# Split-core current transformer, 100 A to 0.333 V

**Who and why**
- Electricians who add energy meters to existing panels. They can switch the supply off, but can't disconnect the main conductor.

**Measuring**
- 0.333 V at 100 A, within 1%, at 50 and 60 Hz
- Phase error within 1° at 100 A
- Harmless if the meter is unplugged under load
- Survives a 6 kA fault for one second, closed and secured, without harming the meter

**Fit**
- Goes round an insulated cable of up to 30 mm, or a sleeved flat bar of 40 x 10 mm over its sleeve
- At most 135 x 110 x 35 mm without its leads
- At most 450 g with its leads, as it hangs on the cable
- Two leads, at least 1.5 m long outside the case, for meter screw terminals that take 0.5 to 1.5 mm²
- Each lead bears a pull of 50 N

**Handling**
- Opens and closes without tools, from the left or the right, as one side is often crowded
- Finger force: at most 20 N to release, 60 N to close
- Can be secured shut with a common 3.6 mm cable tie

**Safety and environment**
- Dry panel, up to 60 °C
- 600 V AC; at least 8 mm over surfaces from the conductor's space to any metal inside
- Plastics that carry or cover electrical parts: UL 94 V-0

**Business**
- 30,000 a year
- Factory cost at most $9, packed

**Our shop**
- We are a mid-sized instrument maker with machining, presswork, plastics moulding and joining, coil winding, soldering and test benches. Regular suppliers cover castings, extrusions, potting, rubber, sintered parts, magnetic materials, wire forming, plating, circuit boards, cable and print.

**Design reasoning**

## What the brief comes down to

- A passive sensor must drive its own output, so the magnetising current has to stay small. 1° of phase error is 1.7 A out of 100 A.
- An opening core has joints, and even small air gaps there add much to the magnetising current.
- The mechanical loads are small: fingers, a 50 N pull on a lead, and whatever force keeps the joints shut.

## Design decisions

**1. A U-shaped body with a closing bar.** Two hinged half rings are the alternative. To clear a 40 x 10 bar they need a bore of √(40² + 10²) = 41 mm. With 29 mm a side for coil and walls, that makes 99 mm across, which fits. But curved limbs can't take a coil wound on a straight bobbin, and coils in both halves would need wires across the hinge. With a U, all the electric parts stay in the body. The window is 34 x 41 mm.

**2. One coil on each leg.** A single coil on the yoke is the alternative, but the field of a neighbouring conductor would add to its signal. Two coils in series on opposite legs cancel a uniform stray field. Each side takes 2.5 wall + 1.5 gap + 21 bobbin + 1.5 gap + 2.5 wall = 29 mm, so the body is 34 + 58 = 92 mm wide without its ears and the small ribs on its sides.

**3. 2 x 1,000 turns and a burden inside.** 100 A / 2,000 = 50 mA, and about 6.7 ohms turns that into 0.333 V. With the burden on an internal board, unplugged leads carry only 0.333 V. A 6.98 ohm resistor is trimmed by one of about 158 ohms, chosen on test. In a 6 kA fault, 3 A x 6.7 ohms would give 20 V if the core didn't saturate, so a two-way clamp diode protects the meter. The board is drawn bare: burden, capacitor and clamp aren't in the model yet, and the clamp's voltage must be matched to the meter's input. The 0.25 mm wire runs at 1 A/mm².

**4. A 10 x 10 mm core of grain-oriented steel.**
- The windings have about 42 ohms, so the core drives 0.05 x (42 + 6.7) = 2.4 V.
- Flux density is 2.4 / (4.44 x 50 x 2,000 x 0.0001) = 0.054 T.
- At a permeability of 10,000, the 240 mm path counts as 0.024 mm of air. Two joints of 0.01 mm add 0.02 mm. Together they take about 1.4 A, or 0.8°.
- Ferrite, at a permeability near 2,500, would give about 2°. Nickel-iron would do better than steel, but its price works against the $9 aim.
- A 14 x 14 core would double the 180 g of iron and break the mass limit.
- A capacitor of about 4.7 µF, chosen on test, takes back about 0.55° at 50 Hz.

**5. The core bar floats on springs.** If plastic alone located it, a gap of 0.1 mm at each joint would raise the phase error to more than 3°, even with the capacitor. So the core bar is loose in the closing bar, and two stainless springs press it on to the legs. Each is 9 mm long when free and 6.1 mm when fitted. At about 1.8 N/mm that gives about 5 N at each joint. The legs lift the core bar 2.4 mm on closing. It is 75 mm long over poles that span 73 mm, so it still covers them when it lies off centre.

**6. Either end is hinge or latch.** A fixed hinge pin would open from one side only. Here each end of the bar has two tabs that lie inside the body's ears, with 4.6 mm eyes over 4 mm studs. The studs enter the eyes by about 1 mm. Pinching one end frees it, and the bar swings on the other; pinching both takes it off. On closing, 14° ramps push the tabs over the studs. The tabs thin from 2 mm at the root to about 1.65 mm at the edge, and the bar's corner beside the root is cut back, which spreads the bending.

**7. Tapered sleeves guide the bar.** The bobbins run on through the body's top wall as sleeves with tapered noses, which enter flared mouths in the bar. The pole faces stand 0.5 mm beyond the sleeves, so steel meets steel first.

**8. Distance for 600 V.** From the window, the shortest way to the core is 6.4 mm under the bar, 2.2 mm up its mouth and 2.5 mm through air: about 11 mm. The winding starts 5.9 mm above the yoke, and the board stands 10.5 mm below it.

**9. Leads gripped by the case.** A bought strain relief would be one more piece to fit. Instead, each 2.8 mm lead is squeezed to 2.3 mm at two places, in saddles of the rear shell under teeth of the front one. Behind the grip, a slack loop keeps any pull off the solder. The leads are 18 AWG (0.82 mm²) with 600 V insulation, twisted against pickup. They are about 1.8 m long outside, which leaves 0.3 m for routing and trimming.

## How each piece is made at 30,000 a year

- **Shells, PC-ABS V0:** injection moulded, with 2.5 mm walls and 1° of draft. A lip locates them, and a 0.3 mm ridge melts in the ultrasonic weld. This saves screws and their bosses.
- **Bar halves, PC V0:** moulded in a tougher plastic, as the tabs bend. Two identical halves make the bar, so one mould serves; the cost aim decides this.
- **Bobbins, PBT-GF30 V0:** moulded, and able to stand dip-soldering. One shape serves both legs.
- **U core:** a ring wound from strip, annealed, impregnated and cut into two. The pole faces are ground.
- **Core bar:** 38 strips of 0.3 mm, cropped along the grain, bonded and ground.
- **Terminal pins:** headed from brass wire, knurled and tinned.
- **Pads and labels:** cut with steel-rule dies.
- **Bought or ordered in:** board, springs, lead wire, tape and packing tie.

## Order of assembly

1. Press the pins into the bobbins, wind the coils, solder the wire ends to the pins and tape the coils.
2. Slide the coils over the core's legs. Fit the board with its leads and solder it to the four pins.
3. Lay core bar and springs in one bar half, and weld on the other.
4. Lay the sensor in the rear shell and press the leads into their saddles.
5. Hold the finished bar shut on it, then trim ratio and phase against a reference.
6. Stick on the foam pads and weld on the front shell. It squeezes the 4 mm pads to 2.8 mm, which holds the sensor down.
7. Snap the bar in, one end after the other. Test, label, coil the leads and tie them.

## Check against the brief

| Target | Verdict |
|---|---|
| 0.333 V within 1% | To be tested; each unit is trimmed |
| Phase within 1° at 100 A | To be tested; about 0.25° estimated at 50 Hz, near 0 at 60 Hz |
| Harmless when unplugged | Not shown yet: the burden must be added to the board, where it stays connected |
| 6 kA for one second | To be tested, with the bar tied |
| 30 mm cable, 40 x 10 bar | Met: window 34 x 41 mm |
| 135 x 110 x 35 mm | Met: 121 x 99 x 29 mm |
| 450 g with leads | Met: about 340 g, plus 56 g of leads |
| Leads of 1.5 m, terminals | Met: 1.8 m, 0.82 mm² |
| 50 N on a lead | To be tested; the grip is estimated at 50 to 60 N |
| No tools, either side | Met: finger tabs free either end, and the bar swings on the other |
| Release 20 N, close 60 N | To be tested; estimated 13 N to release, 27 N to close one end, 53 N for both at once |
| Secured with a 3.6 mm tie | Met: 4.4 mm holes in the ears |
| 60 °C | To be tested; losses are below 0.2 W |
| 8 mm over surfaces | About 11 mm by the open way, but not shown at the welds: a leak under the bar would leave 2 + 2.5 = 4.5 mm, so the seams along the window must be proved tight |
| UL 94 V-0 | V-0 grades chosen for shells, bar and bobbins; their data must show V-0 at the thinnest walls, such as about 0.9 mm in the bobbins' arms; to be confirmed for board, tape and foam |
| $9 | Not costed; pieces, labour and packing must be added up before release; the shared bar mould, shared bobbin, welded case and silicon steel serve it |

Trade-offs I accept, except the first two, which stay open:
- Nothing stops the tabs from being pinched too far. They are estimated to yield from about 21 N, so a much harder pinch can set them. The bar needs a stop behind each tab.
- The lead grip has no margin at the low end of its estimate. A tighter squeeze or a third saddle must add some.
- Phase error grows at low current, to an estimated 0.9° at 10 A.
- Bar and body are trimmed together and must stay a pair.
- The case isn't sealed, and the pole faces need wiping when it is opened.

design.py (build123d, millimetres) builds the pieces and their assembly, and ends with product, the parts list, where each made piece names the folder of its shop programs. Its other words: bodies: what moves as one, the first standing still; joins: how the copies of a body hold; joints: a tree, each at 0 in the pose drawn; after: joints that move first; holds_by: the pair that keeps a setting, or hand, or load; flexible: thin and springy; stops: copies that meet at the end of a range; followers: pushed along until they touch; springs: their two ends; order: each copy with the way it comes from, and how far; show: about six seconds of the product at work; in_place: wound, tied or threaded where it sits; limbs: a latch, tab or flap that bends as part of its piece; yearly: how many are made in a year; spec: the ratings, loads, sizes and flows of such a product; tools: tool points with their payload; harnesses: wires and cables with their ends, holds and runs, cut to length.

FILE: design.py
"""Split-core current transformer, 100 A to 0.333 V, with a closing bar that latches and swings at either end."""
from math import cos, pi, radians, sin, tan

from build123d import *


# Case. Outlines are right halves, as (x, y, corner radius).
DEPTH, SEAM, WALL, EDGE_R, DRAFT = 29, 13.5, 2.5, 2, 1
MID = DEPTH / 2
FIT, PLAY, LOOSE = 0.1, 0.2, 0.4
STEP = 0.5  # walls that stand on an ear or a tab lean inward, and so step back at the seam
SIDE_X, END_Y, EAR_X, EAR_Y, EAR_ROOT_Y, CHEEK_X, CHEEK_Y = 46, -51, 60.7, 35.5, 12, 43.5, 46.5
WINDOW_X, WINDOW_Y0, WINDOW_Y1, WINDOW_R = 17, -15, 26, 3.5  # CT window for a bar 40 x 10 or a cable of 30
DECK_Y = WINDOW_Y1 - PLAY
FLANK = [(21.5, END_Y, 6), (SIDE_X, -21.5, 6)]
EAR = [(SIDE_X, EAR_ROOT_Y, 0), (EAR_X, 22.5, 4), (EAR_X, EAR_Y, 4), (CHEEK_X, EAR_Y, 0)]
CHEEK = [(CHEEK_X, 37.7, 3), (31, CHEEK_Y, 4), (WINDOW_X, CHEEK_Y, 0)]
SILL = [(WINDOW_X, WINDOW_Y0, WINDOW_R)]
FACE = FLANK + EAR + CHEEK + SILL
HOLLOW = FLANK + [(SIDE_X, DECK_Y, WINDOW_R), (WINDOW_X, DECK_Y, WINDOW_R)] + SILL
LOCK_HOLE_D, LOCK_HOLE_X, LOCK_HOLE_Y = 4.4, 50, 19.5
BEAD_R, BEAD_X, BEAD_YS = 1.9, 45.3, (1.5, -14)
LEAD_D, LEAD_X, LEAD_SLOT = 2.8, 9.5, 3  # 18 AWG, 600 V
LEAD_Z = SEAM + LEAD_D / 2
NIP, NIP_YS = 2.3, (-42.3, -45.8)  # strain relief: each lead is squeezed twice, in a saddle under a tooth
NIP_W, NIP_T, NIP_R, NIP_CHEEK = 6.6, 1.5, 0.3, 12.4
TOOTH_Z = LEAD_Z + NIP / 2
FLOOR_R, RIB, RIB_DRAFT, RIB_LEAD, CRADLE_X, SIDE_STOP_Y = 0.6, 1.2, 0.5, 0.7, 15, -19.5
LIP_W, LIP_H, DIRECTOR_W, DIRECTOR_H = 1, 1.2, 0.7, 0.3
# Case and bar are drawn welded, rim on rim; the ridges that melt in the ultrasonic welds keep their moulded height
FRONT_H = DEPTH - SEAM

# Closing bar and its latches
BAR_X, BAR_Y, BAR_WALL, BAR_EDGE_R = 47, 48, 2, 0.8
BAR_HALF = MID - WALL - PLAY
TAB_T, TAB_TAPER, TAB_Y, LOBE_Y, ROOT_R = 2, 1.5, 37, 17.4, 0.6  # a tab thins from its root outward
HEEL_X, HEEL_Y = 40.5, 30.5  # the bar's corner over the deck is cut well back, which spreads the bending at a tab's root
HEEL = [(HEEL_X, WINDOW_Y1, 0), (BAR_X, HEEL_Y, 4)]
BACK = [(32, BAR_Y, 4)]
TAB = [(BAR_X, WINDOW_Y1, 8), (EAR_X, 11.3, 4), (EAR_X, TAB_Y, 5), (BAR_X + STEP, TAB_Y, 0)]
BAR = HEEL + [(BAR_X, TAB_Y, 0)] + BACK
STUD_X, STUD_Y, STUD_D, STUD_R, STUD_BORE, EYE_D = 56.3, 25.5, 4, 0.2, 1.5, 4.6
CATCH, STUD_SLOPE, LOBE_RAMP = 1, 6, 14
PINCH, SWING = 8, 245.4
MOUTH_PLAY, LEAD_IN, NOSE = 0.6, 27, 0.7  # flared mouths and tapered sleeves centre the bar from 1.9 aside
PEG_X, PEG_Y, PEG_D, PEG_H, BOSS_D = 41, 33.5, 2.4, 2.5, 4.8

# Core and springs: half of a strip-wound cut core, and a bar that is stacked to height within one sheet
SHEET, STRIP, LEG, LEG_X, YOKE_Y, POLE_Y, CORE_R = 0.3, 10, 10, 31.5, -18.5, 30.5, 0.8
CORE_BAR_L, CORE_BAR_W, CORE_BAR_STACK, GUIDE_PLAY, LIFT = 75, 8, 11.4, 0.5, 1
DROP = POLE_Y - WINDOW_Y1 - BAR_WALL - CORE_BAR_STACK / 2 * tan(radians(DRAFT))
SPRING_X, SPRING_D, SPRING_WIRE, SPRING_COILS, SPRING_FREE = 22, 6, 0.6, 4, 9
SPRING_Y, SEAT_Y, SEAT_H, SEAT_PITCH = POLE_Y + CORE_BAR_W, BAR_Y - BAR_WALL - PLAY - RIB, 4, 1.5
SPRING_L = SEAT_Y - SPRING_Y

# Secondary: 2 x 1000 turns give 50 mA into a burden of 6.7 ohms
AMPS = 100
TURNS, COIL_WIRE, COIL_BUILD, COIL_L, WRAP_T = 1000, 0.25, 2.3, 34.2, 0.2
COIL_AMPS, TAIL_D, TAIL_L = AMPS / (2 * TURNS), 0.28, 27  # a winding's tails, over their enamel
BORE, BORE_H, BARREL, BARREL_R, BOBBIN_L, BOBBIN_Y = 10.6, 10.3, 13.4, 1, 48.4, YOKE_Y + FIT
FLANGE, FLANGE_T, WIRE_SLOT, WIRE_X = 21, 1.3, 1.2, 26.2
FOOT, STAND_OFF = 4.5, 10.5  # they keep winding and board away from the yoke, for 600 V and for the leads' loops
COIL_Y, BOARD_Y = BOBBIN_Y + FOOT + FLANGE_T, YOKE_Y - LEG - STAND_OFF
ARM_L, ARM_W, ARM_WALL, ARM_FLOOR, WRAP_ROOM = BOBBIN_Y - BOARD_Y, 7.5, 1.1, 6.9, 2
PIN_D, PIN_L, PIN_GRIP, PIN_TIGHT, PIN_CHAMFER = 1.2, 9, 3.5, 0.01, 0.2
# The pin grips by its knurl, whose crests stand 0.1 a side over the wire and aren't drawn
PIN_X, PIN_PITCH, PIN_BLOCK, PIN_BLOCK_R = 23, 17, (4, 5), 0.8
BOARD_L, BOARD_W, BOARD_T, SOLDER_HOLE, LEAD_HOLE = 51, 22, 1.6, 1.5, 3.2
LOOP_R, WICK = 2.5 * LEAD_D, 1  # a lead's slack loop, two diameters inside, and its straight end that the solder stiffens
JOINT_X = LEAD_X + 2 * LOOP_R
PAD, PAD_T = (24, 10, 1), 4  # firm foam, squeezed by 30%: the pads press the sensor into the rear shell

# Self-adhesive labels, left blank: (length, width, corner radius)
LABEL_T, LABEL, END_LABEL, ROUND_LABEL_D = 0.1, (51, 19, 2.5), (32, 11, 0.5), 13
RATING_AT, WARNING_AT, ROUND_AT = (0, -32), (30, 13.5), (-30, -6.5)

# Leads: they leave the case apart, and go on as a twisted pair of 1.8 m, coiled into a hank
LEADS = {-1: ("X1", "J5", "white"), 1: ("X2", "J6", "black")}
LOOP_L, LEAD_L = round(pi * LOOP_R + BOARD_Y + WICK - NIP_YS[1]), 1920  # wire from the joint to the grip, and from there on, twist included
LEAD_OUT, TWIST, TWIST_FROM, TWIST_STEP = 4, 24, 150, 60  # one turn in TWIST
SPLAY = {-1: [(0, -58.5, 13.5), (1, -67.5, 18), (-8, -72, 18.5)], 1: [(-0.5, -60, 18.5), (-4.5, -69, 15.5)]}
RUN = [(-14, -73.5, 12), (-25, -79, 10), (-50, -87, 8), (-95, -96, 5)]
HANK_X, HANK_Y, HANK_RX, HANK_RY, HANK_TURN, HANK_LAPS, HANK_END = -135, -26, 58, 65, -11, 4, 80
HANK_TIED, HANK_SPREAD, LOOSE_LAP = 2.8, 4.8, 9  # the laps nest under the tie, and are drawn partly through each other there
TIE_W, TIE_T, TIE_HEAD, TIE_ANGLE, BUNDLE = 2.5, 1, (5, 4.7, 3.6), 32, 12

UP = (Align.CENTER, Align.CENTER, Align.MIN)
SIDES = (-1, 1)


def outline(corners, inset=0, mirrored=True):
    """A polygon with rounded corners, completed about the y axis."""
    if mirrored:
        corners = corners + [(-x, y, r) for x, y, r in reversed(corners)]
    with BuildSketch() as plan:
        Polygon(*[(x, y) for x, y, r in corners], align=None)
        for x, y, r in corners:
            if r:
                fillet(plan.vertices().sort_by_distance((x, y, 0))[0], r)
        if inset:
            offset(amount=-inset)
    return plan.sketch


def drafted(plan, start, end, angle=DRAFT):
    """A prism that narrows from z = start to z = end; with a negative angle it widens."""
    with BuildPart() as part:
        with BuildSketch(Plane.XY.offset(start)):
            add(plan)
        extrude(amount=end - start)
        draft(part.faces().filter_by(Plane.XY, reverse=True), Plane((0, 0, start), z_dir=(0, 0, end - start)), angle)
    return part.part


def pair(x, y, z=0):
    return Locations((-x, y, z), (x, y, z))


def rib(y0, y1, top, floor, width=RIB, lead=0):
    """A rib along y that thickens toward the floor, with a lead-in at its end y0."""
    with BuildPart() as part:
        add(drafted(outline([(width / 2, y, 0) for y in sorted((y0, y1))]), top, floor, -RIB_DRAFT))
        if lead:
            chamfer(part.edges().sort_by_distance((0, y0, top))[0], lead)
    return part.part


def bar_room(height):
    """The open room over a shell's ears and cheeks, in which the bar swings."""
    x, y, far = SIDE_X - STEP, EAR_ROOT_Y - STEP, 2 * EAR_X
    return drafted(outline([(x, DECK_Y, EDGE_R), (x, y, 0), (far, y, 0), (far, far, 0)]), height, WALL)


def shell(height):
    """What both shells share. The outer face is z = 0 and the rim z = height."""
    with BuildPart() as part:
        add(drafted(outline(FACE), height, 0))
        fillet(part.faces().sort_by(Axis.Z)[0].edges(), EDGE_R)
        for y in BEAD_YS:  # a mounting tie lies between the beads
            with pair(BEAD_X, y, WALL):
                Sphere(BEAD_R)
                Cone(BEAD_R, BEAD_R + (height - WALL) * tan(radians(DRAFT)), height - WALL, align=UP)
        add(bar_room(height), mode=Mode.SUBTRACT)
        add(drafted(outline(HOLLOW, WALL), height, WALL), mode=Mode.SUBTRACT)
        fillet(part.faces().filter_by(Plane.XY).sort_by_distance((0, BOARD_Y, WALL))[0].edges(), FLOOR_R)
        with pair(LOCK_HOLE_X, LOCK_HOLE_Y):
            Cylinder(LOCK_HOLE_D / 2, WALL, align=UP, mode=Mode.SUBTRACT)
        mirror(add(Pos(STUD_X, STUD_Y, WALL) * stud()), Plane.YZ)
    return part.part


def stud():
    """Pivot and catch for a tab, square all round. Its top slopes as the pinched tab does."""
    top, slope = PLAY + CATCH, radians(STUD_SLOPE)
    with BuildPart() as part:
        Cylinder(STUD_D / 2, 2 * top, align=UP)
        split(bisect_by=Plane((0, 0, top), z_dir=(-sin(slope), 0, cos(slope))), keep=Keep.BOTTOM)
        fillet(part.faces().sort_by(Axis.Z)[-1].edges(), STUD_R)
        Hole(STUD_BORE / 2)
    return part.part


def leg_openings(y, depth, play, flare=0):
    """Two notches for the bobbins' sleeves, in a half whose middle plane is at z = 0. They have their play at y, and flare toward the leads."""
    half, spread = BARREL / 2 + play, tan(radians(flare))
    notch = drafted(outline([(half - dy * spread, y + dy, 0) for dy in (-WALL - STEP, STEP)]), -depth, WALL, -DRAFT)
    return [Pos(side * LEG_X, 0) * notch for side in SIDES]


def saddle():
    """A rib across a lead, with a round seat whose mouth and edges are broken."""
    top = TOOTH_Z - PLAY
    with BuildPart() as part:
        add(rib(-NIP_T / 2, NIP_T / 2, top, WALL, NIP_W))
        with BuildSketch(Plane.XZ), Locations((0, top)):
            SlotCenterToCenter(2 * (top - LEAD_Z), NIP, rotation=90)
        extrude(amount=NIP_T, both=True, mode=Mode.SUBTRACT)
        fillet([e for e in part.edges() if abs(e.center().X) < NIP / 2 + FIT and e.center().Z > SEAM], NIP_R)
    return part.part


def tooth():
    """A rounded rib that presses a lead into its saddle."""
    with BuildPart() as part:
        add(rib(-NIP_T / 2, NIP_T / 2, DEPTH - TOOTH_Z, WALL, NIP_W))
        fillet(part.edges().filter_by(Axis.X).group_by(Axis.Z)[-1], NIP_R)
    return part.part


def nips(jaw):
    """One shell's jaws on a lead, and two cheeks that take a pull on them to the end wall."""
    cheek = rib(END_Y + WALL - STEP, NIP_YS[0], NIP_CHEEK, WALL)
    return [Pos(0, y) * jaw for y in NIP_YS] + [Pos(side * ((LEAD_SLOT + RIB) / 2 + PLAY), 0) * cheek for side in SIDES]


def director(rim, inset, base):
    """The energy director of a weld: a ridge round the rim, which melts."""
    with BuildPart() as part:
        add(drafted(outline(rim, inset), base, base + DIRECTOR_H, 45))
        add(drafted(outline(rim, inset + DIRECTOR_W), base, base + DIRECTOR_H, -45), mode=Mode.SUBTRACT)
    return part.part


def make_rear_shell():
    with BuildPart() as part:
        add(shell(SEAM))
        with BuildSketch(Plane.XY.offset(SEAM)):  # lip that locates the front shell
            add(outline(HOLLOW, WALL - LIP_W))
            add(outline(HOLLOW, WALL), mode=Mode.SUBTRACT)
        extrude(amount=LIP_H)
        add(director(HOLLOW, WALL - LIP_W + FIT, SEAM + LIP_H))
        with pair(LEAD_X, END_Y + WALL, SEAM):
            Box(LEAD_SLOT, 2 * WALL, LEAD_SLOT, align=UP, mode=Mode.SUBTRACT)
            with Locations((0, 0, LIP_H)):  # the weld's ridge stops short of the leads
                Box(NIP_W, 2 * WALL, LEAD_SLOT, align=UP, mode=Mode.SUBTRACT)
        with pair(LEAD_X, END_Y, SEAM):  # the rim's edge is broken under each lead
            Box(LEAD_SLOT, NIP_R, NIP_R, rotation=(45, 0, 0), mode=Mode.SUBTRACT)
        with pair(LEAD_X, 0):
            add(nips(saddle()))
        with Locations((0, 0, MID)):
            add(leg_openings(DECK_Y, BARREL / 2, FIT), mode=Mode.SUBTRACT)
        # cradles for the yoke, with stops below and beside it; toward the bar, the bobbins stop it on the deck
        for x in (-CRADLE_X, 0, CRADLE_X):
            with Locations((x, 0)):
                add(rib(YOKE_Y - LEG - STEP, WINDOW_Y0 - WALL + STEP, MID - STRIP / 2, WALL))
                add(rib(YOKE_Y - LEG - FIT, BOARD_Y + 1, SEAM - STEP if x else MID + 2, WALL, lead=RIB_LEAD))  # the outer ones stay under the leads' loops
        with Locations((0, SIDE_STOP_Y)), PolarLocations(0, 2, 90):
            add(rib(LEG_X + LEG / 2 + LOOSE, SIDE_X - WALL + STEP, SEAM - PLAY, WALL, lead=RIB_LEAD))
    return part.part


def make_front_shell():
    with BuildPart() as part:
        add(shell(FRONT_H))
        with BuildSketch(Plane.XY.offset(FRONT_H)):  # step for the lip
            add(outline(HOLLOW, WALL - LIP_W - PLAY))
        extrude(amount=-LIP_H, mode=Mode.SUBTRACT)
        with BuildSketch(Plane.XZ.offset(-END_Y)), pair(LEAD_X, FRONT_H):
            SlotOverall(2 * LEAD_SLOT, LEAD_SLOT, rotation=90)
        extrude(amount=WALL + 1, both=True, mode=Mode.SUBTRACT)
        chamfer([e for e in part.edges(Select.LAST) if e.center().Y < END_Y + FIT and e.center().Z < FRONT_H - FIT], PLAY)
        with pair(LEAD_X, 0):
            add(nips(tooth()))
        with Locations((0, 0, MID)):
            add(leg_openings(DECK_Y, BARREL / 2 + PLAY, PLAY), mode=Mode.SUBTRACT)
        with pair(CRADLE_X, 0):  # ribs that catch the yoke in a knock
            add(rib(YOKE_Y - LEG, WINDOW_Y0 - WALL + STEP, MID - STRIP / 2 - LOOSE, WALL))
    return part.part


def tab_rooms():
    """The open room over the tabs, into which they bend."""
    far, taper = BAR_X + 40, radians(TAB_TAPER)
    x, y = 2 * HEEL_X - BAR_X, 2 * WINDOW_Y1 - HEEL_Y
    with BuildPart() as room:
        add(drafted(outline([(x, y, 0), (x, 0, 0), (far, 0, 0), (far, far, 0), (BAR_X, far, 0), HEEL[1]], mirrored=False), BAR_HALF, 0))
        split(bisect_by=Plane((BAR_X, 0, TAB_T), z_dir=(sin(taper), 0, cos(taper))))
        fillet([e for e in room.faces().sort_by(Axis.Z)[0].edges() if e.center().X < BAR_X + 1 and e.center().Y > y], ROOT_R)
    return [room.part, room.part.mirror(Plane.YZ)]


def make_bar_half():
    """Two alike make the bar: the peg of each enters the socket of the other, and its ridge meets the other's plain rim."""
    with BuildPart() as part:
        add(drafted(outline(TAB + BACK), BAR_HALF, 0))
        fillet(part.faces().sort_by(Axis.Z)[0].edges(), BAR_EDGE_R)
        add(tab_rooms(), mode=Mode.SUBTRACT)
        with pair(STUD_X, STUD_Y):
            Hole(EYE_D / 2)
        ramp = radians(LOBE_RAMP)  # the lobes ride up on to the studs, also with the bar against one cheek
        split(bisect_by=Plane((0, LOBE_Y, CATCH + PLAY + FIT), z_dir=(0, sin(ramp), cos(ramp))))
        add(drafted(outline(BAR, BAR_WALL), BAR_HALF, BAR_WALL), mode=Mode.SUBTRACT)
        add(director(BAR, STEP + FIT, BAR_HALF).split(Plane.YZ.offset(-LIP_W)))  # the two half ridges overlap in the middle
        with Locations((0, 0, BAR_HALF)):
            add(leg_openings(WINDOW_Y1 + BAR_WALL, BARREL / 2 + MOUTH_PLAY, PLAY, LEAD_IN), mode=Mode.SUBTRACT)
        # guides for the core bar, pockets for the springs, peg and socket
        stop, back, top = SPRING_Y + LIFT, BAR_Y - BAR_WALL / 2, BAR_HALF - PLAY
        with pair(SPRING_X, 0):  # the middle ribs end short of the seats, and let the other half's finger pass
            add(rib(WINDOW_Y1 + BAR_WALL / 2, SEAT_Y - RIB, BAR_HALF - CORE_BAR_STACK / 2 - GUIDE_PLAY, BAR_WALL))
            add(rib(stop, SEAT_Y - RIB, top - SPRING_D / 2, BAR_WALL))
            with pair((SPRING_D + RIB) / 2 + PLAY, 0):
                add(rib(stop, back, top, BAR_WALL))
        # the springs' seats stand above the rim and back their whole ends in the open half: a finger, and a fork that takes the other half's
        with Locations((SPRING_X, 0), *[(side * SEAT_PITCH - SPRING_X, 0) for side in SIDES]):
            add(rib(SEAT_Y, SEAT_Y + RIB, BAR_HALF + SEAT_H, BAR_WALL, lead=RIB_LEAD))
            add(rib(SEAT_Y + STEP, back, top, BAR_WALL))
        with Locations((0, PEG_Y)), PolarLocations(0, 2, 90):
            add(rib(CORE_BAR_L / 2 + LOOSE, BAR_X - BAR_WALL / 2, top, BAR_WALL, lead=STEP))
        with BuildSketch(Plane.XY.offset(BAR_WALL)), Locations((-PEG_X, PEG_Y)):
            Circle(BOSS_D / 2)
        extrude(amount=BAR_HALF - BAR_WALL, taper=RIB_DRAFT)
        with Locations((-PEG_X, PEG_Y, BAR_WALL)):
            Cone(PEG_D / 2, PEG_D / 2 + FIT, BAR_HALF - BAR_WALL, align=UP, mode=Mode.SUBTRACT)
        with Locations((PEG_X, PEG_Y, BAR_WALL)):
            Cone(PEG_D / 2 + FIT, (PEG_D - FIT) / 2, BAR_HALF - BAR_WALL + PEG_H, align=UP)
    return part.part


def make_u_core(stock=0):
    inner, outer = LEG_X - LEG / 2, LEG_X + LEG / 2
    with BuildPart() as part:
        with BuildSketch():
            add(outline([(outer, YOKE_Y - LEG, CORE_R + LEG), (outer, POLE_Y + stock, 0), (inner, POLE_Y + stock, 0), (inner, YOKE_Y, CORE_R)]))
        extrude(amount=STRIP / 2, both=True)
    return part.part


def make_core_bar(stock=0):
    with BuildPart() as part, Locations((0, (CORE_BAR_W - stock) / 2)):
        Box(CORE_BAR_L, CORE_BAR_W + stock, CORE_BAR_STACK)
    return part.part


def make_spring():
    with BuildPart() as part:
        Cylinder(SPRING_D / 2, SPRING_L, align=UP)
        Hole(SPRING_D / 2 - SPRING_WIRE)
    return part.part


def bobbin_bore(end, width=BORE):
    """Half of the bore, which widens from the middle toward z = end."""
    return drafted(outline([(width / 2, -BORE_H / 2, 0), (width / 2, BORE_H / 2, 0)]), BOBBIN_L / 2, end, -RIB_DRAFT)


def bobbin_arm():
    """A channel that leads an end of the winding past the yoke to its pin. Its floor runs on and carries the board."""
    x0, x1, top, end = FLANGE / 2 - ARM_W, FLANGE / 2, FOOT + FLANGE_T / 2, WRAP_ROOM - ARM_L
    block_x, block_top = x1 - PIN_BLOCK[0], end + PIN_BLOCK[1]
    floor = [(x0, end), (x0 + WRAP_ROOM, -ARM_L), (x1, -ARM_L), (x1, top), (x0, top)]  # its corner is cut back from the case's flank
    wall = [(x0, end), (x0 + ARM_WALL, end), (x0 + ARM_WALL, top), (x0, top)]
    radius = {(block_x, end): PIN_BLOCK_R}  # the wire is drawn round this corner
    wall_and_block = [(block_x, end), (x1, end), (x1, top), (x1 - ARM_WALL, top), (x1 - ARM_WALL, block_top), (block_x, block_top)]
    with BuildPart() as part:
        for corners, height in ((floor, ARM_FLOOR), (wall, FLANGE / 2), (wall_and_block, FLANGE / 2)):
            add(drafted(outline([(x, z, radius.get((x, z), 0)) for x, z in corners], mirrored=False), 0, height, RIB_DRAFT), rotation=(90, 0, 0))
        add(bobbin_bore(-ARM_L, 2 * FLANGE), mode=Mode.SUBTRACT)
        with Locations((LEG_X - PIN_X, -PIN_PITCH / 2, end)):
            Cylinder((PIN_D - PIN_TIGHT) / 2, PIN_GRIP, align=UP, mode=Mode.SUBTRACT)
    return part.part


def make_bobbin():
    """The barrel stands on the yoke, and runs on past the upper flange as a sleeve with a tapered nose."""
    with BuildPart() as part:
        for side in SIDES:
            add(drafted(outline([(BARREL / 2, 0, 0), (BARREL / 2, BOBBIN_L, 0)]), 0, side * BARREL / 2, RIB_DRAFT), rotation=(90, 0, 0))
        fillet([e for e in part.edges().filter_by(Axis.Z) if abs(e.center().Y) > 1], BARREL_R)
        tip = BARREL / 2 - NOSE
        add(drafted(outline([(tip, -tip, 0), (tip, tip, 0)]), BOBBIN_L, 0, -LEAD_IN), mode=Mode.INTERSECT)
        for side in SIDES:
            with Locations((0, 0, FOOT), (0, 0, FOOT + FLANGE_T + COIL_L)):
                add(drafted(outline([(FLANGE / 2, 0, 0), (FLANGE / 2, FLANGE_T, 0)]), 0, side * FLANGE / 2, RIB_DRAFT), rotation=(90, 0, 0))
        for end in (0, BOBBIN_L):
            add(bobbin_bore(end), mode=Mode.SUBTRACT)
        mirror(add(bobbin_arm()), Plane.XZ)
        with Locations((LEG_X - WIRE_X, 0, FOOT)), GridLocations(0, FLANGE, 1, 2):  # slots for the ends of the winding
            Box(WIRE_SLOT, FLANGE - 2 * ARM_FLOOR, FLANGE_T, align=UP, mode=Mode.SUBTRACT)
    return part.part


def winding(start, build):
    """A layer on the barrel, between the flanges."""
    with BuildPart() as part:
        with BuildSketch():
            for out, mode in ((start + build, Mode.ADD), (start, Mode.SUBTRACT)):
                RectangleRounded(BARREL + 2 * out, BARREL + 2 * out, BARREL_R + out, mode=mode)
        extrude(amount=COIL_L)
    return part.part


def make_coil():
    return winding(0, COIL_BUILD)


def make_coil_wrap():
    return winding(COIL_BUILD, WRAP_T)


def pin_profile():
    """The knurled end stands above z = 0, and goes to the floor of its hole in the bobbin."""
    r, tip, tail = PIN_D / 2, PIN_D / 2 - PIN_CHAMFER, PIN_GRIP - PIN_L
    return [(0, tail), (tip, tail), (r, tail + PIN_CHAMFER), (r, PIN_GRIP - PIN_CHAMFER), (tip, PIN_GRIP), (0, PIN_GRIP)]


def make_terminal_pin():
    with BuildPart() as part:
        with BuildSketch(Plane.XZ):
            Polygon(*pin_profile(), align=None)
        revolve(axis=Axis.Z)
    return part.part


def make_board():
    with BuildPart() as part:
        Box(BOARD_L, BOARD_W, BOARD_T, align=UP)
        with GridLocations(2 * PIN_X, PIN_PITCH, 2, 2):
            Hole(SOLDER_HOLE / 2)
        with pair(JOINT_X, LEAD_Z - MID):
            Hole(SOLDER_HOLE / 2)
        with pair(LEAD_X, LEAD_Z - MID):
            Hole(LEAD_HOLE / 2)
    return part.part


def die_cut(size, thickness):
    with BuildPart() as part:
        with BuildSketch():
            RectangleRounded(*size)
        extrude(amount=thickness)
    return part.part


def make_pad():
    return die_cut(PAD, PAD_T)


def make_face_label():
    return die_cut(LABEL, LABEL_T)


def make_end_label():
    return die_cut(END_LABEL, LABEL_T)


def make_round_label():
    with BuildPart() as part:
        Cylinder(ROUND_LABEL_D / 2, LABEL_T, align=UP)
    return part.part


def make_tie(bundle):
    """A cable tie drawn tight round a bundle along y, its tail cut off."""
    r = bundle / 2
    with BuildPart() as part:
        with Locations((-r - TIE_T / 2, 0, -r - TIE_HEAD[2] / 2)):
            Box(*TIE_HEAD)
            fillet(part.edges().filter_by(Axis.Z), TIE_HEAD[0] / 5)
            fillet(part.faces().sort_by(Axis.Z)[0].edges(), TIE_T / 3)
            Box(2 * TIE_T, TIE_W + 0.6, TIE_HEAD[2], mode=Mode.SUBTRACT)
            Box(TIE_T, TIE_W, TIE_HEAD[2])
        with BuildSketch(Plane.XZ):
            for reach, mode in ((r + TIE_T, Mode.ADD), (r, Mode.SUBTRACT)):
                Circle(reach, mode=mode)
                Rectangle(reach, reach, align=Align.MAX, mode=mode)
        extrude(amount=TIE_W / 2, both=True)
    return part.part


def hank(angle, out=0, up=0):
    """A point beside the hank's centre line, clockwise from its near side."""
    a = radians(angle)
    return Vector(HANK_X, HANK_Y, BUNDLE / 2 + TIE_T + up) - Vector((HANK_RX + out) * sin(a), (HANK_RY + out) * cos(a)).rotate(Axis.Z, HANK_TURN)


def lap(angle):
    """The middle of the pair in the hank. The laps lie round each other, and spread away from the tie; the first is looser."""
    roll = radians(angle / (HANK_LAPS + 1) - 45)
    opened = (HANK_SPREAD - HANK_TIED) * min(1, 4 * sin(radians(angle - TIE_ANGLE) / 2) ** 2)
    loose = LOOSE_LAP * sin(radians(angle - 140)) ** 2 * (140 < angle < 320)
    return hank(angle, (HANK_TIED + opened) * cos(roll) + loose, (HANK_TIED + opened) * sin(roll) + opened / 2)


def twisted(side):
    """The way of one lead round the other, with a right-hand lay, out to its free end."""
    line = Edge.make_spline([Vector(p) for p in RUN] + [lap(angle) for angle in range(0, 360 * HANK_LAPS + HANK_END + 1, 20)])
    steps, beside = round(360 / TWIST_STEP * line.length / TWIST), Vector(0, 0, side * LEAD_D / 2 / cos(radians(TWIST_STEP / 2)))
    return [line @ (k / steps) + beside.rotate(Axis((0, 0, 0), line % (k / steps)), TWIST_FROM + TWIST_STEP * k) for k in range(steps + 1)]


def leads():
    """Each lead goes from its joint in a slack loop back through the board, through its grip and the end wall, and is then twisted with the other.
    The free ends are for the meter's screw terminals. The leads carry the coils' current only if they are shorted."""
    ends, holds, runs, wires = {}, {}, [], []
    for side, (net, pad, colour) in LEADS.items():
        *way, tip = twisted(side)
        grip, meter = f"{net} grip", f"{net} meter"
        ends[pad] = {"board": "Board-1", "ref": pad, "out": [0, 1, 0]}
        ends[meter] = {"by": "open", "at": list(tip), "out": list((way[-1] - tip).normalized())}
        holds[grip] = {"by": "Rear shell-1", "at": [side * LEAD_X, NIP_YS[1], LEAD_Z], "along": [0, -1, 0], "after": "Front shell-1"}
        loop = [[side * x, BOARD_Y + WICK + LOOP_R, LEAD_Z] for x in (JOINT_X, LEAD_X)]
        outside = [list(p) for p in [(side * LEAD_X, END_Y - LEAD_OUT, LEAD_Z), *SPLAY[side], *way]]
        runs += [{"via": [pad, LOOP_L, *loop, grip], "dressed": True}, {"via": [grip, LEAD_L, *outside, meter], "cover": "twisted", "dressed": True}]
        wires.append([net, f"{pad}.1", f"{meter}.1", f"AWG18 600 V {colour}", COIL_AMPS])
    return {"name": "Twisted pair", "after": "Board-1", "ends": ends, "holds": holds, "runs": runs, "wires": wires}


def tails(n, side):
    """A winding's own wire, from its first and its last layer through the flange's slots and down the arms.
    Each tail is wrapped three times round its pin and dip-soldered; the wraps aren't drawn"""
    ends, runs, cables = {}, [], []
    for tail, net, face, layer in (("start", LEADS[side][0], side, ARM_FLOOR + TAIL_D / 2), ("finish", "LINK", -side, BARREL / 2 + COIL_BUILD - TAIL_D / 2)):
        pin, y, z = f"{tail} pin", BOARD_Y + WRAP_ROOM / 2, MID + face * PIN_PITCH / 2
        ends[tail] = {"on": f"Coil-{n}", "by": "lead", "at": [side * WIRE_X, COIL_Y, MID + face * layer], "out": [0, -1, 0]}
        ends[pin] = {"on": f"Terminal pin-{2 * n - (face < 0)}", "by": "solder", "at": [side * (PIN_X + PIN_D / 2), y, z], "out": [side, 0, 0]}
        runs.append({"via": [tail, TAIL_L, [side * WIRE_X, YOKE_Y, MID + face * layer], [side * WIRE_X, y, z], pin], "dressed": True})
        cables.append({"kind": "1x0.05 enamelled winding wire, orange", "d": TAIL_D, "from": tail, "to": pin, "cores": [[net, "1", "1", "orange", COIL_AMPS]]})
    return {"name": f"Coil {n} tails", "after": f"Coil-{n}", "ends": ends, "runs": runs, "cables": cables}


def wound_bobbin(n):
    pins = [f"Terminal pin-{2 * n - 1}", f"Terminal pin-{2 * n}"]
    return {"group": f"coil {n}", "steps": [
        {"put": [f"Bobbin-{n}"]}, {"put": pins, "from": [0, -1, 0], "travel": 10},
        {"put": [f"Coil-{n}"], "in_place": "wound"}, {"put": [f"Coil wrap-{n}"], "in_place": "wound"}]}


def latch(name, side, face):
    """A tab, which a finger bends inward off its stud."""
    root = BAR_X + PLAY + ROOT_R
    x0, x1 = sorted(-face * side * x for x in (root, EAR_X + 1))
    return {"name": name, "of": "Bar half-2" if face > 0 else "Bar half-1", "box": [[x0, EAR_ROOT_Y, -1], [x1, TAB_Y + 1, TAB_T + 1]],
            "at": [side * BAR_X, (WINDOW_Y1 + TAB_Y) / 2, MID + face * (BAR_HALF - TAB_T / 2)], "axis": [0, side * face, 0], "range": [0, PINCH]}


if __name__ == "__main__":
    bar_half, bobbin, coil, wrap = make_bar_half(), make_bobbin(), make_coil(), make_coil_wrap()
    pin, spring, label, pad = make_terminal_pin(), make_spring(), make_face_label(), make_pad()
    along_y, flipped = Rot(-90, 0, 0), Rot(0, 180, 0)
    assembly = Compound(children=[
        Location() * make_rear_shell(),  # Rear shell-1
        Pos(0, 0, DEPTH) * flipped * make_front_shell(),  # Front shell-1
        Pos(0, 0, MID) * make_u_core(),  # U core-1
        *[Pos(s * LEG_X, BOBBIN_Y, MID) * along_y * Rot(0, 0, 90 + 90 * s) * bobbin for s in SIDES],  # Bobbin
        *[Pos(s * LEG_X, COIL_Y, MID) * along_y * coil for s in SIDES],  # Coil
        *[Pos(s * LEG_X, COIL_Y, MID) * along_y * wrap for s in SIDES],  # Coil wrap
        *[Pos(s * PIN_X, BOARD_Y + WRAP_ROOM, MID + f * PIN_PITCH / 2) * along_y * pin for s in SIDES for f in SIDES],  # Terminal pin
        Pos(0, BOARD_Y, MID) * Rot(90, 0, 0) * make_board(),  # Board-1
        *[Pos(s * LEG_X, 0, MID + BARREL / 2 + COIL_BUILD + WRAP_T) * Rot(0, 0, 90) * pad for s in SIDES],  # Pad
        Pos(0, 0, MID - BAR_HALF) * bar_half,  # Bar half-1
        Pos(0, 0, MID + BAR_HALF) * flipped * bar_half,  # Bar half-2
        Pos(0, POLE_Y, MID) * make_core_bar(),  # Core bar-1
        *[Pos(s * SPRING_X, SPRING_Y, MID) * along_y * spring for s in SIDES],  # Spring
        Pos(*RATING_AT, DEPTH) * label,  # Face label-1
        Pos(*WARNING_AT, DEPTH) * Rot(0, 0, 90) * label,  # Face label-2
        Pos(*ROUND_AT, DEPTH) * make_round_label(),  # Round label-1
        Pos(0, END_Y, SEAM) * Rot(90 + DRAFT, 0, 0) * Pos(0, -END_LABEL[1] / 2 - PLAY) * make_end_label(),  # End label-1
        Pos(hank(TIE_ANGLE)) * Rot(0, 0, 90 + HANK_TURN - TIE_ANGLE) * Rot(0, 120, 0) * make_tie(BUNDLE),  # Packing tie-1
    ])

product = {
    "name": "Split-core current transformer, 100 A to 0.333 V",
    "yearly": 30000,
    "pieces": {
        "Rear shell": {"folder": "rear_shell", "material": "PC-ABS V0", "finish": "#2c2f35 plastic"},
        "Front shell": {"folder": "front_shell", "material": "PC-ABS V0", "finish": "#2c2f35 plastic"},
        "Bar half": {"folder": "bar_half", "material": "PC V0", "finish": "#2c2f35 plastic"},
        "U core": {"folder": "u_core", "material": "grain-oriented electrical steel", "finish": "steel"},
        "Core bar": {"folder": "core_bar", "material": "grain-oriented electrical steel", "finish": "steel"},
        "Spring": {"folder": "spring", "material": "stainless spring steel 301", "finish": "stainless steel"},
        "Bobbin": {"folder": "bobbin", "material": "PBT-GF30 V0", "finish": "black plastic"},
        "Coil": {"folder": "coil", "material": "copper winding", "finish": "copper"},
        "Coil wrap": {"folder": "coil_wrap", "material": "insulation winding", "finish": "yellow plastic"},  # self-adhesive polyester tape
        "Terminal pin": {"folder": "terminal_pin", "material": "brass C260", "finish": "tin"},
        "Board": {"folder": "board", "material": "FR4", "finish": "green plastic"},
        "Pad": {"folder": "pad", "material": "foam", "finish": "grey foam"},
        "Face label": {"folder": "face_label", "material": "polyester film", "finish": "white plastic"},
        "Round label": {"folder": "round_label", "material": "polyester film", "finish": "white plastic"},
        "End label": {"folder": "end_label", "material": "polyester film", "finish": "white plastic"},
        "Packing tie": {"bought": "nylon cable tie, 2.5 wide, 80 N, closed round the hank", "material": "pa66", "finish": "natural white nylon", "grams": 0.3, "flexible": True},
    },
    "bodies": {"case": ["Rear shell-1"], "bar": ["Bar half-1", "Bar half-2", "Spring-1", "Spring-2"], "core bar": ["Core bar-1"]},
    "joins": [
        ["Front shell-1", "Rear shell-1", "weld"], ["Bar half-2", "Bar half-1", "weld"], *[[f"Pad-{n}", f"Coil wrap-{n}", "glue"] for n in (1, 2)],
        ["Bar half-1", "Rear shell-1", "snap"], ["Bar half-2", "Front shell-1", "snap"],  # the tabs snap over the studs and then turn on them
        *[[f"Coil-{n}", f"Bobbin-{n}", "linked"] for n in (1, 2)],
        *[[f"Coil wrap-{n}", f"Coil-{n}", "glue"] for n in (1, 2)],
        *[[f"Terminal pin-{n}", f"Bobbin-{(n + 1) // 2}", "press"] for n in (1, 2, 3, 4)],
        *[[f"Terminal pin-{n}", "Board-1", "solder"] for n in (1, 2, 3, 4)],
        *[[name, "Front shell-1", "glue"] for name in ("Face label-1", "Face label-2", "Round label-1")],
        ["End label-1", "Rear shell-1", "glue"],
    ],
    # The right tabs bend as the left ones do: the bar opens at either end, or comes off when both are pinched. One way is listed
    "limbs": [latch("rear latch", -1, -1), latch("front latch", -1, 1)],
    "joints": [
        {"name": "swing", "type": "hinge", "on": "case", "moves": "bar", "at": [STUD_X, STUD_Y, MID], "axis": [0, 0, -1], "range": [0, SWING],
         "after": {"rear latch": PINCH, "front latch": PINCH}, "holds_by": "hand"},  # latched when shut; open, it swings freely
        {"name": "float", "type": "slide", "on": "bar", "moves": "core bar", "at": [0, POLE_Y, MID], "axis": [0, 1, 0], "range": [-DROP, LIFT]},
    ],
    "stops": [{"joint": "float", "at": at, "between": ["Core bar-1", "Bar half-1"]} for at in (-DROP, LIFT)]
    + [{"joint": "swing", "at": at, "between": ["Bar half-1", "Rear shell-1"]} for at in (0, SWING)],
    "followers": [{"joint": "float", "between": ["Core bar-1", "U core-1"], "toward": -1}],
    "springs": [{"copy": f"Spring-{n}", "from": ["core bar", [s * SPRING_X, SPRING_Y, MID]], "to": ["bar", [s * SPRING_X, SPRING_Y + SPRING_L, MID]]}
                for n, s in enumerate(SIDES, 1)],
    "harnesses": [leads(), *[tails(n, s) for n, s in enumerate(SIDES, 1)]],
    "order": [
        {"put": ["Rear shell-1"]},
        wound_bobbin(1), wound_bobbin(2),
        {"group": "sensor", "steps": [
            {"put": ["U core-1"]},
            {"put": ["@coil 1"], "from": [0, 1, 0], "travel": 80}, {"put": ["@coil 2"], "from": [0, 1, 0], "travel": 80},
            {"put": ["Board-1"], "from": [0, -1, 0], "travel": 15}]},  # with its leads; all six joints are soldered on its outer face
        {"group": "closing bar", "steps": [
            {"put": ["Bar half-1"]}, {"put": ["Core bar-1"], "from": [0, 0, 1], "travel": 20},
            {"put": ["Spring-1", "Spring-2"], "from": [0, 0, 1], "travel": 20}, {"put": ["Bar half-2"], "from": [0, 0, 1], "travel": 20}]},
        {"put": ["@sensor"], "from": [0, 0, 1], "travel": 30},  # the leads are pressed into their saddles; then ratio and phase are trimmed, with the finished bar held shut on it
        {"put": ["Pad-1", "Pad-2"], "from": [0, 0, 1], "travel": 10},
        {"put": ["Front shell-1"], "from": [0, 0, 1], "travel": 30},
        {"put": ["@closing bar"], "from": [0, 1, 0], "travel": 40},
        {"put": ["Face label-1", "Face label-2", "Round label-1"], "from": [0, 0, 1], "travel": 10},
        {"put": ["End label-1"], "from": [0, -1, 0], "travel": 10},
        {"put": ["Packing tie-1"], "in_place": "tied"},
    ],
    "show": [
        {"move": {"rear latch": PINCH, "front latch": PINCH}, "seconds": 0.6}, {"move": {"swing": 15}, "seconds": 0.5},
        {"move": {"swing": 130, "rear latch": 0, "front latch": 0}, "seconds": 1.8}, {"move": {"swing": 15}, "seconds": 1.8},
        {"move": {"rear latch": PINCH, "front latch": PINCH}, "seconds": 0.3}, {"move": {"swing": 0}, "seconds": 0.6},  # the lobes' ramps bend the tabs
        {"move": {"rear latch": 0, "front latch": 0}, "seconds": 0.4},
    ],
    # The case measures 121 x 99; the hank beside it has no set size. Volts, amps and ka are those of the cable in the window,
    # at 50 or 60 Hz: the product's own circuit carries 50 mA and gives 0.333 V
    "spec": {"size": [None, None, 30], "grams": 340, "volts": 600, "amps": AMPS, "hz": 50, "ka": 6, "watts_lost": 0.2, "cooling": "AN",
             "loads": [{"on": "Rear shell-1", "newtons": 50, "way": [0, -1, 0], "at": [-LEAD_X, NIP_YS[1], LEAD_Z - NIP / 2]}],  # a pull on a lead
             "mates": [["Front shell-1", "CT window 40", [0, (WINDOW_Y0 + WINDOW_Y1) / 2, DEPTH], [0, 0, 1]]],
             "swap": {"pull": [0, -1, 0], "grip": "Front shell-1", "release": "front latch", "live": False, "tools": False}},
}
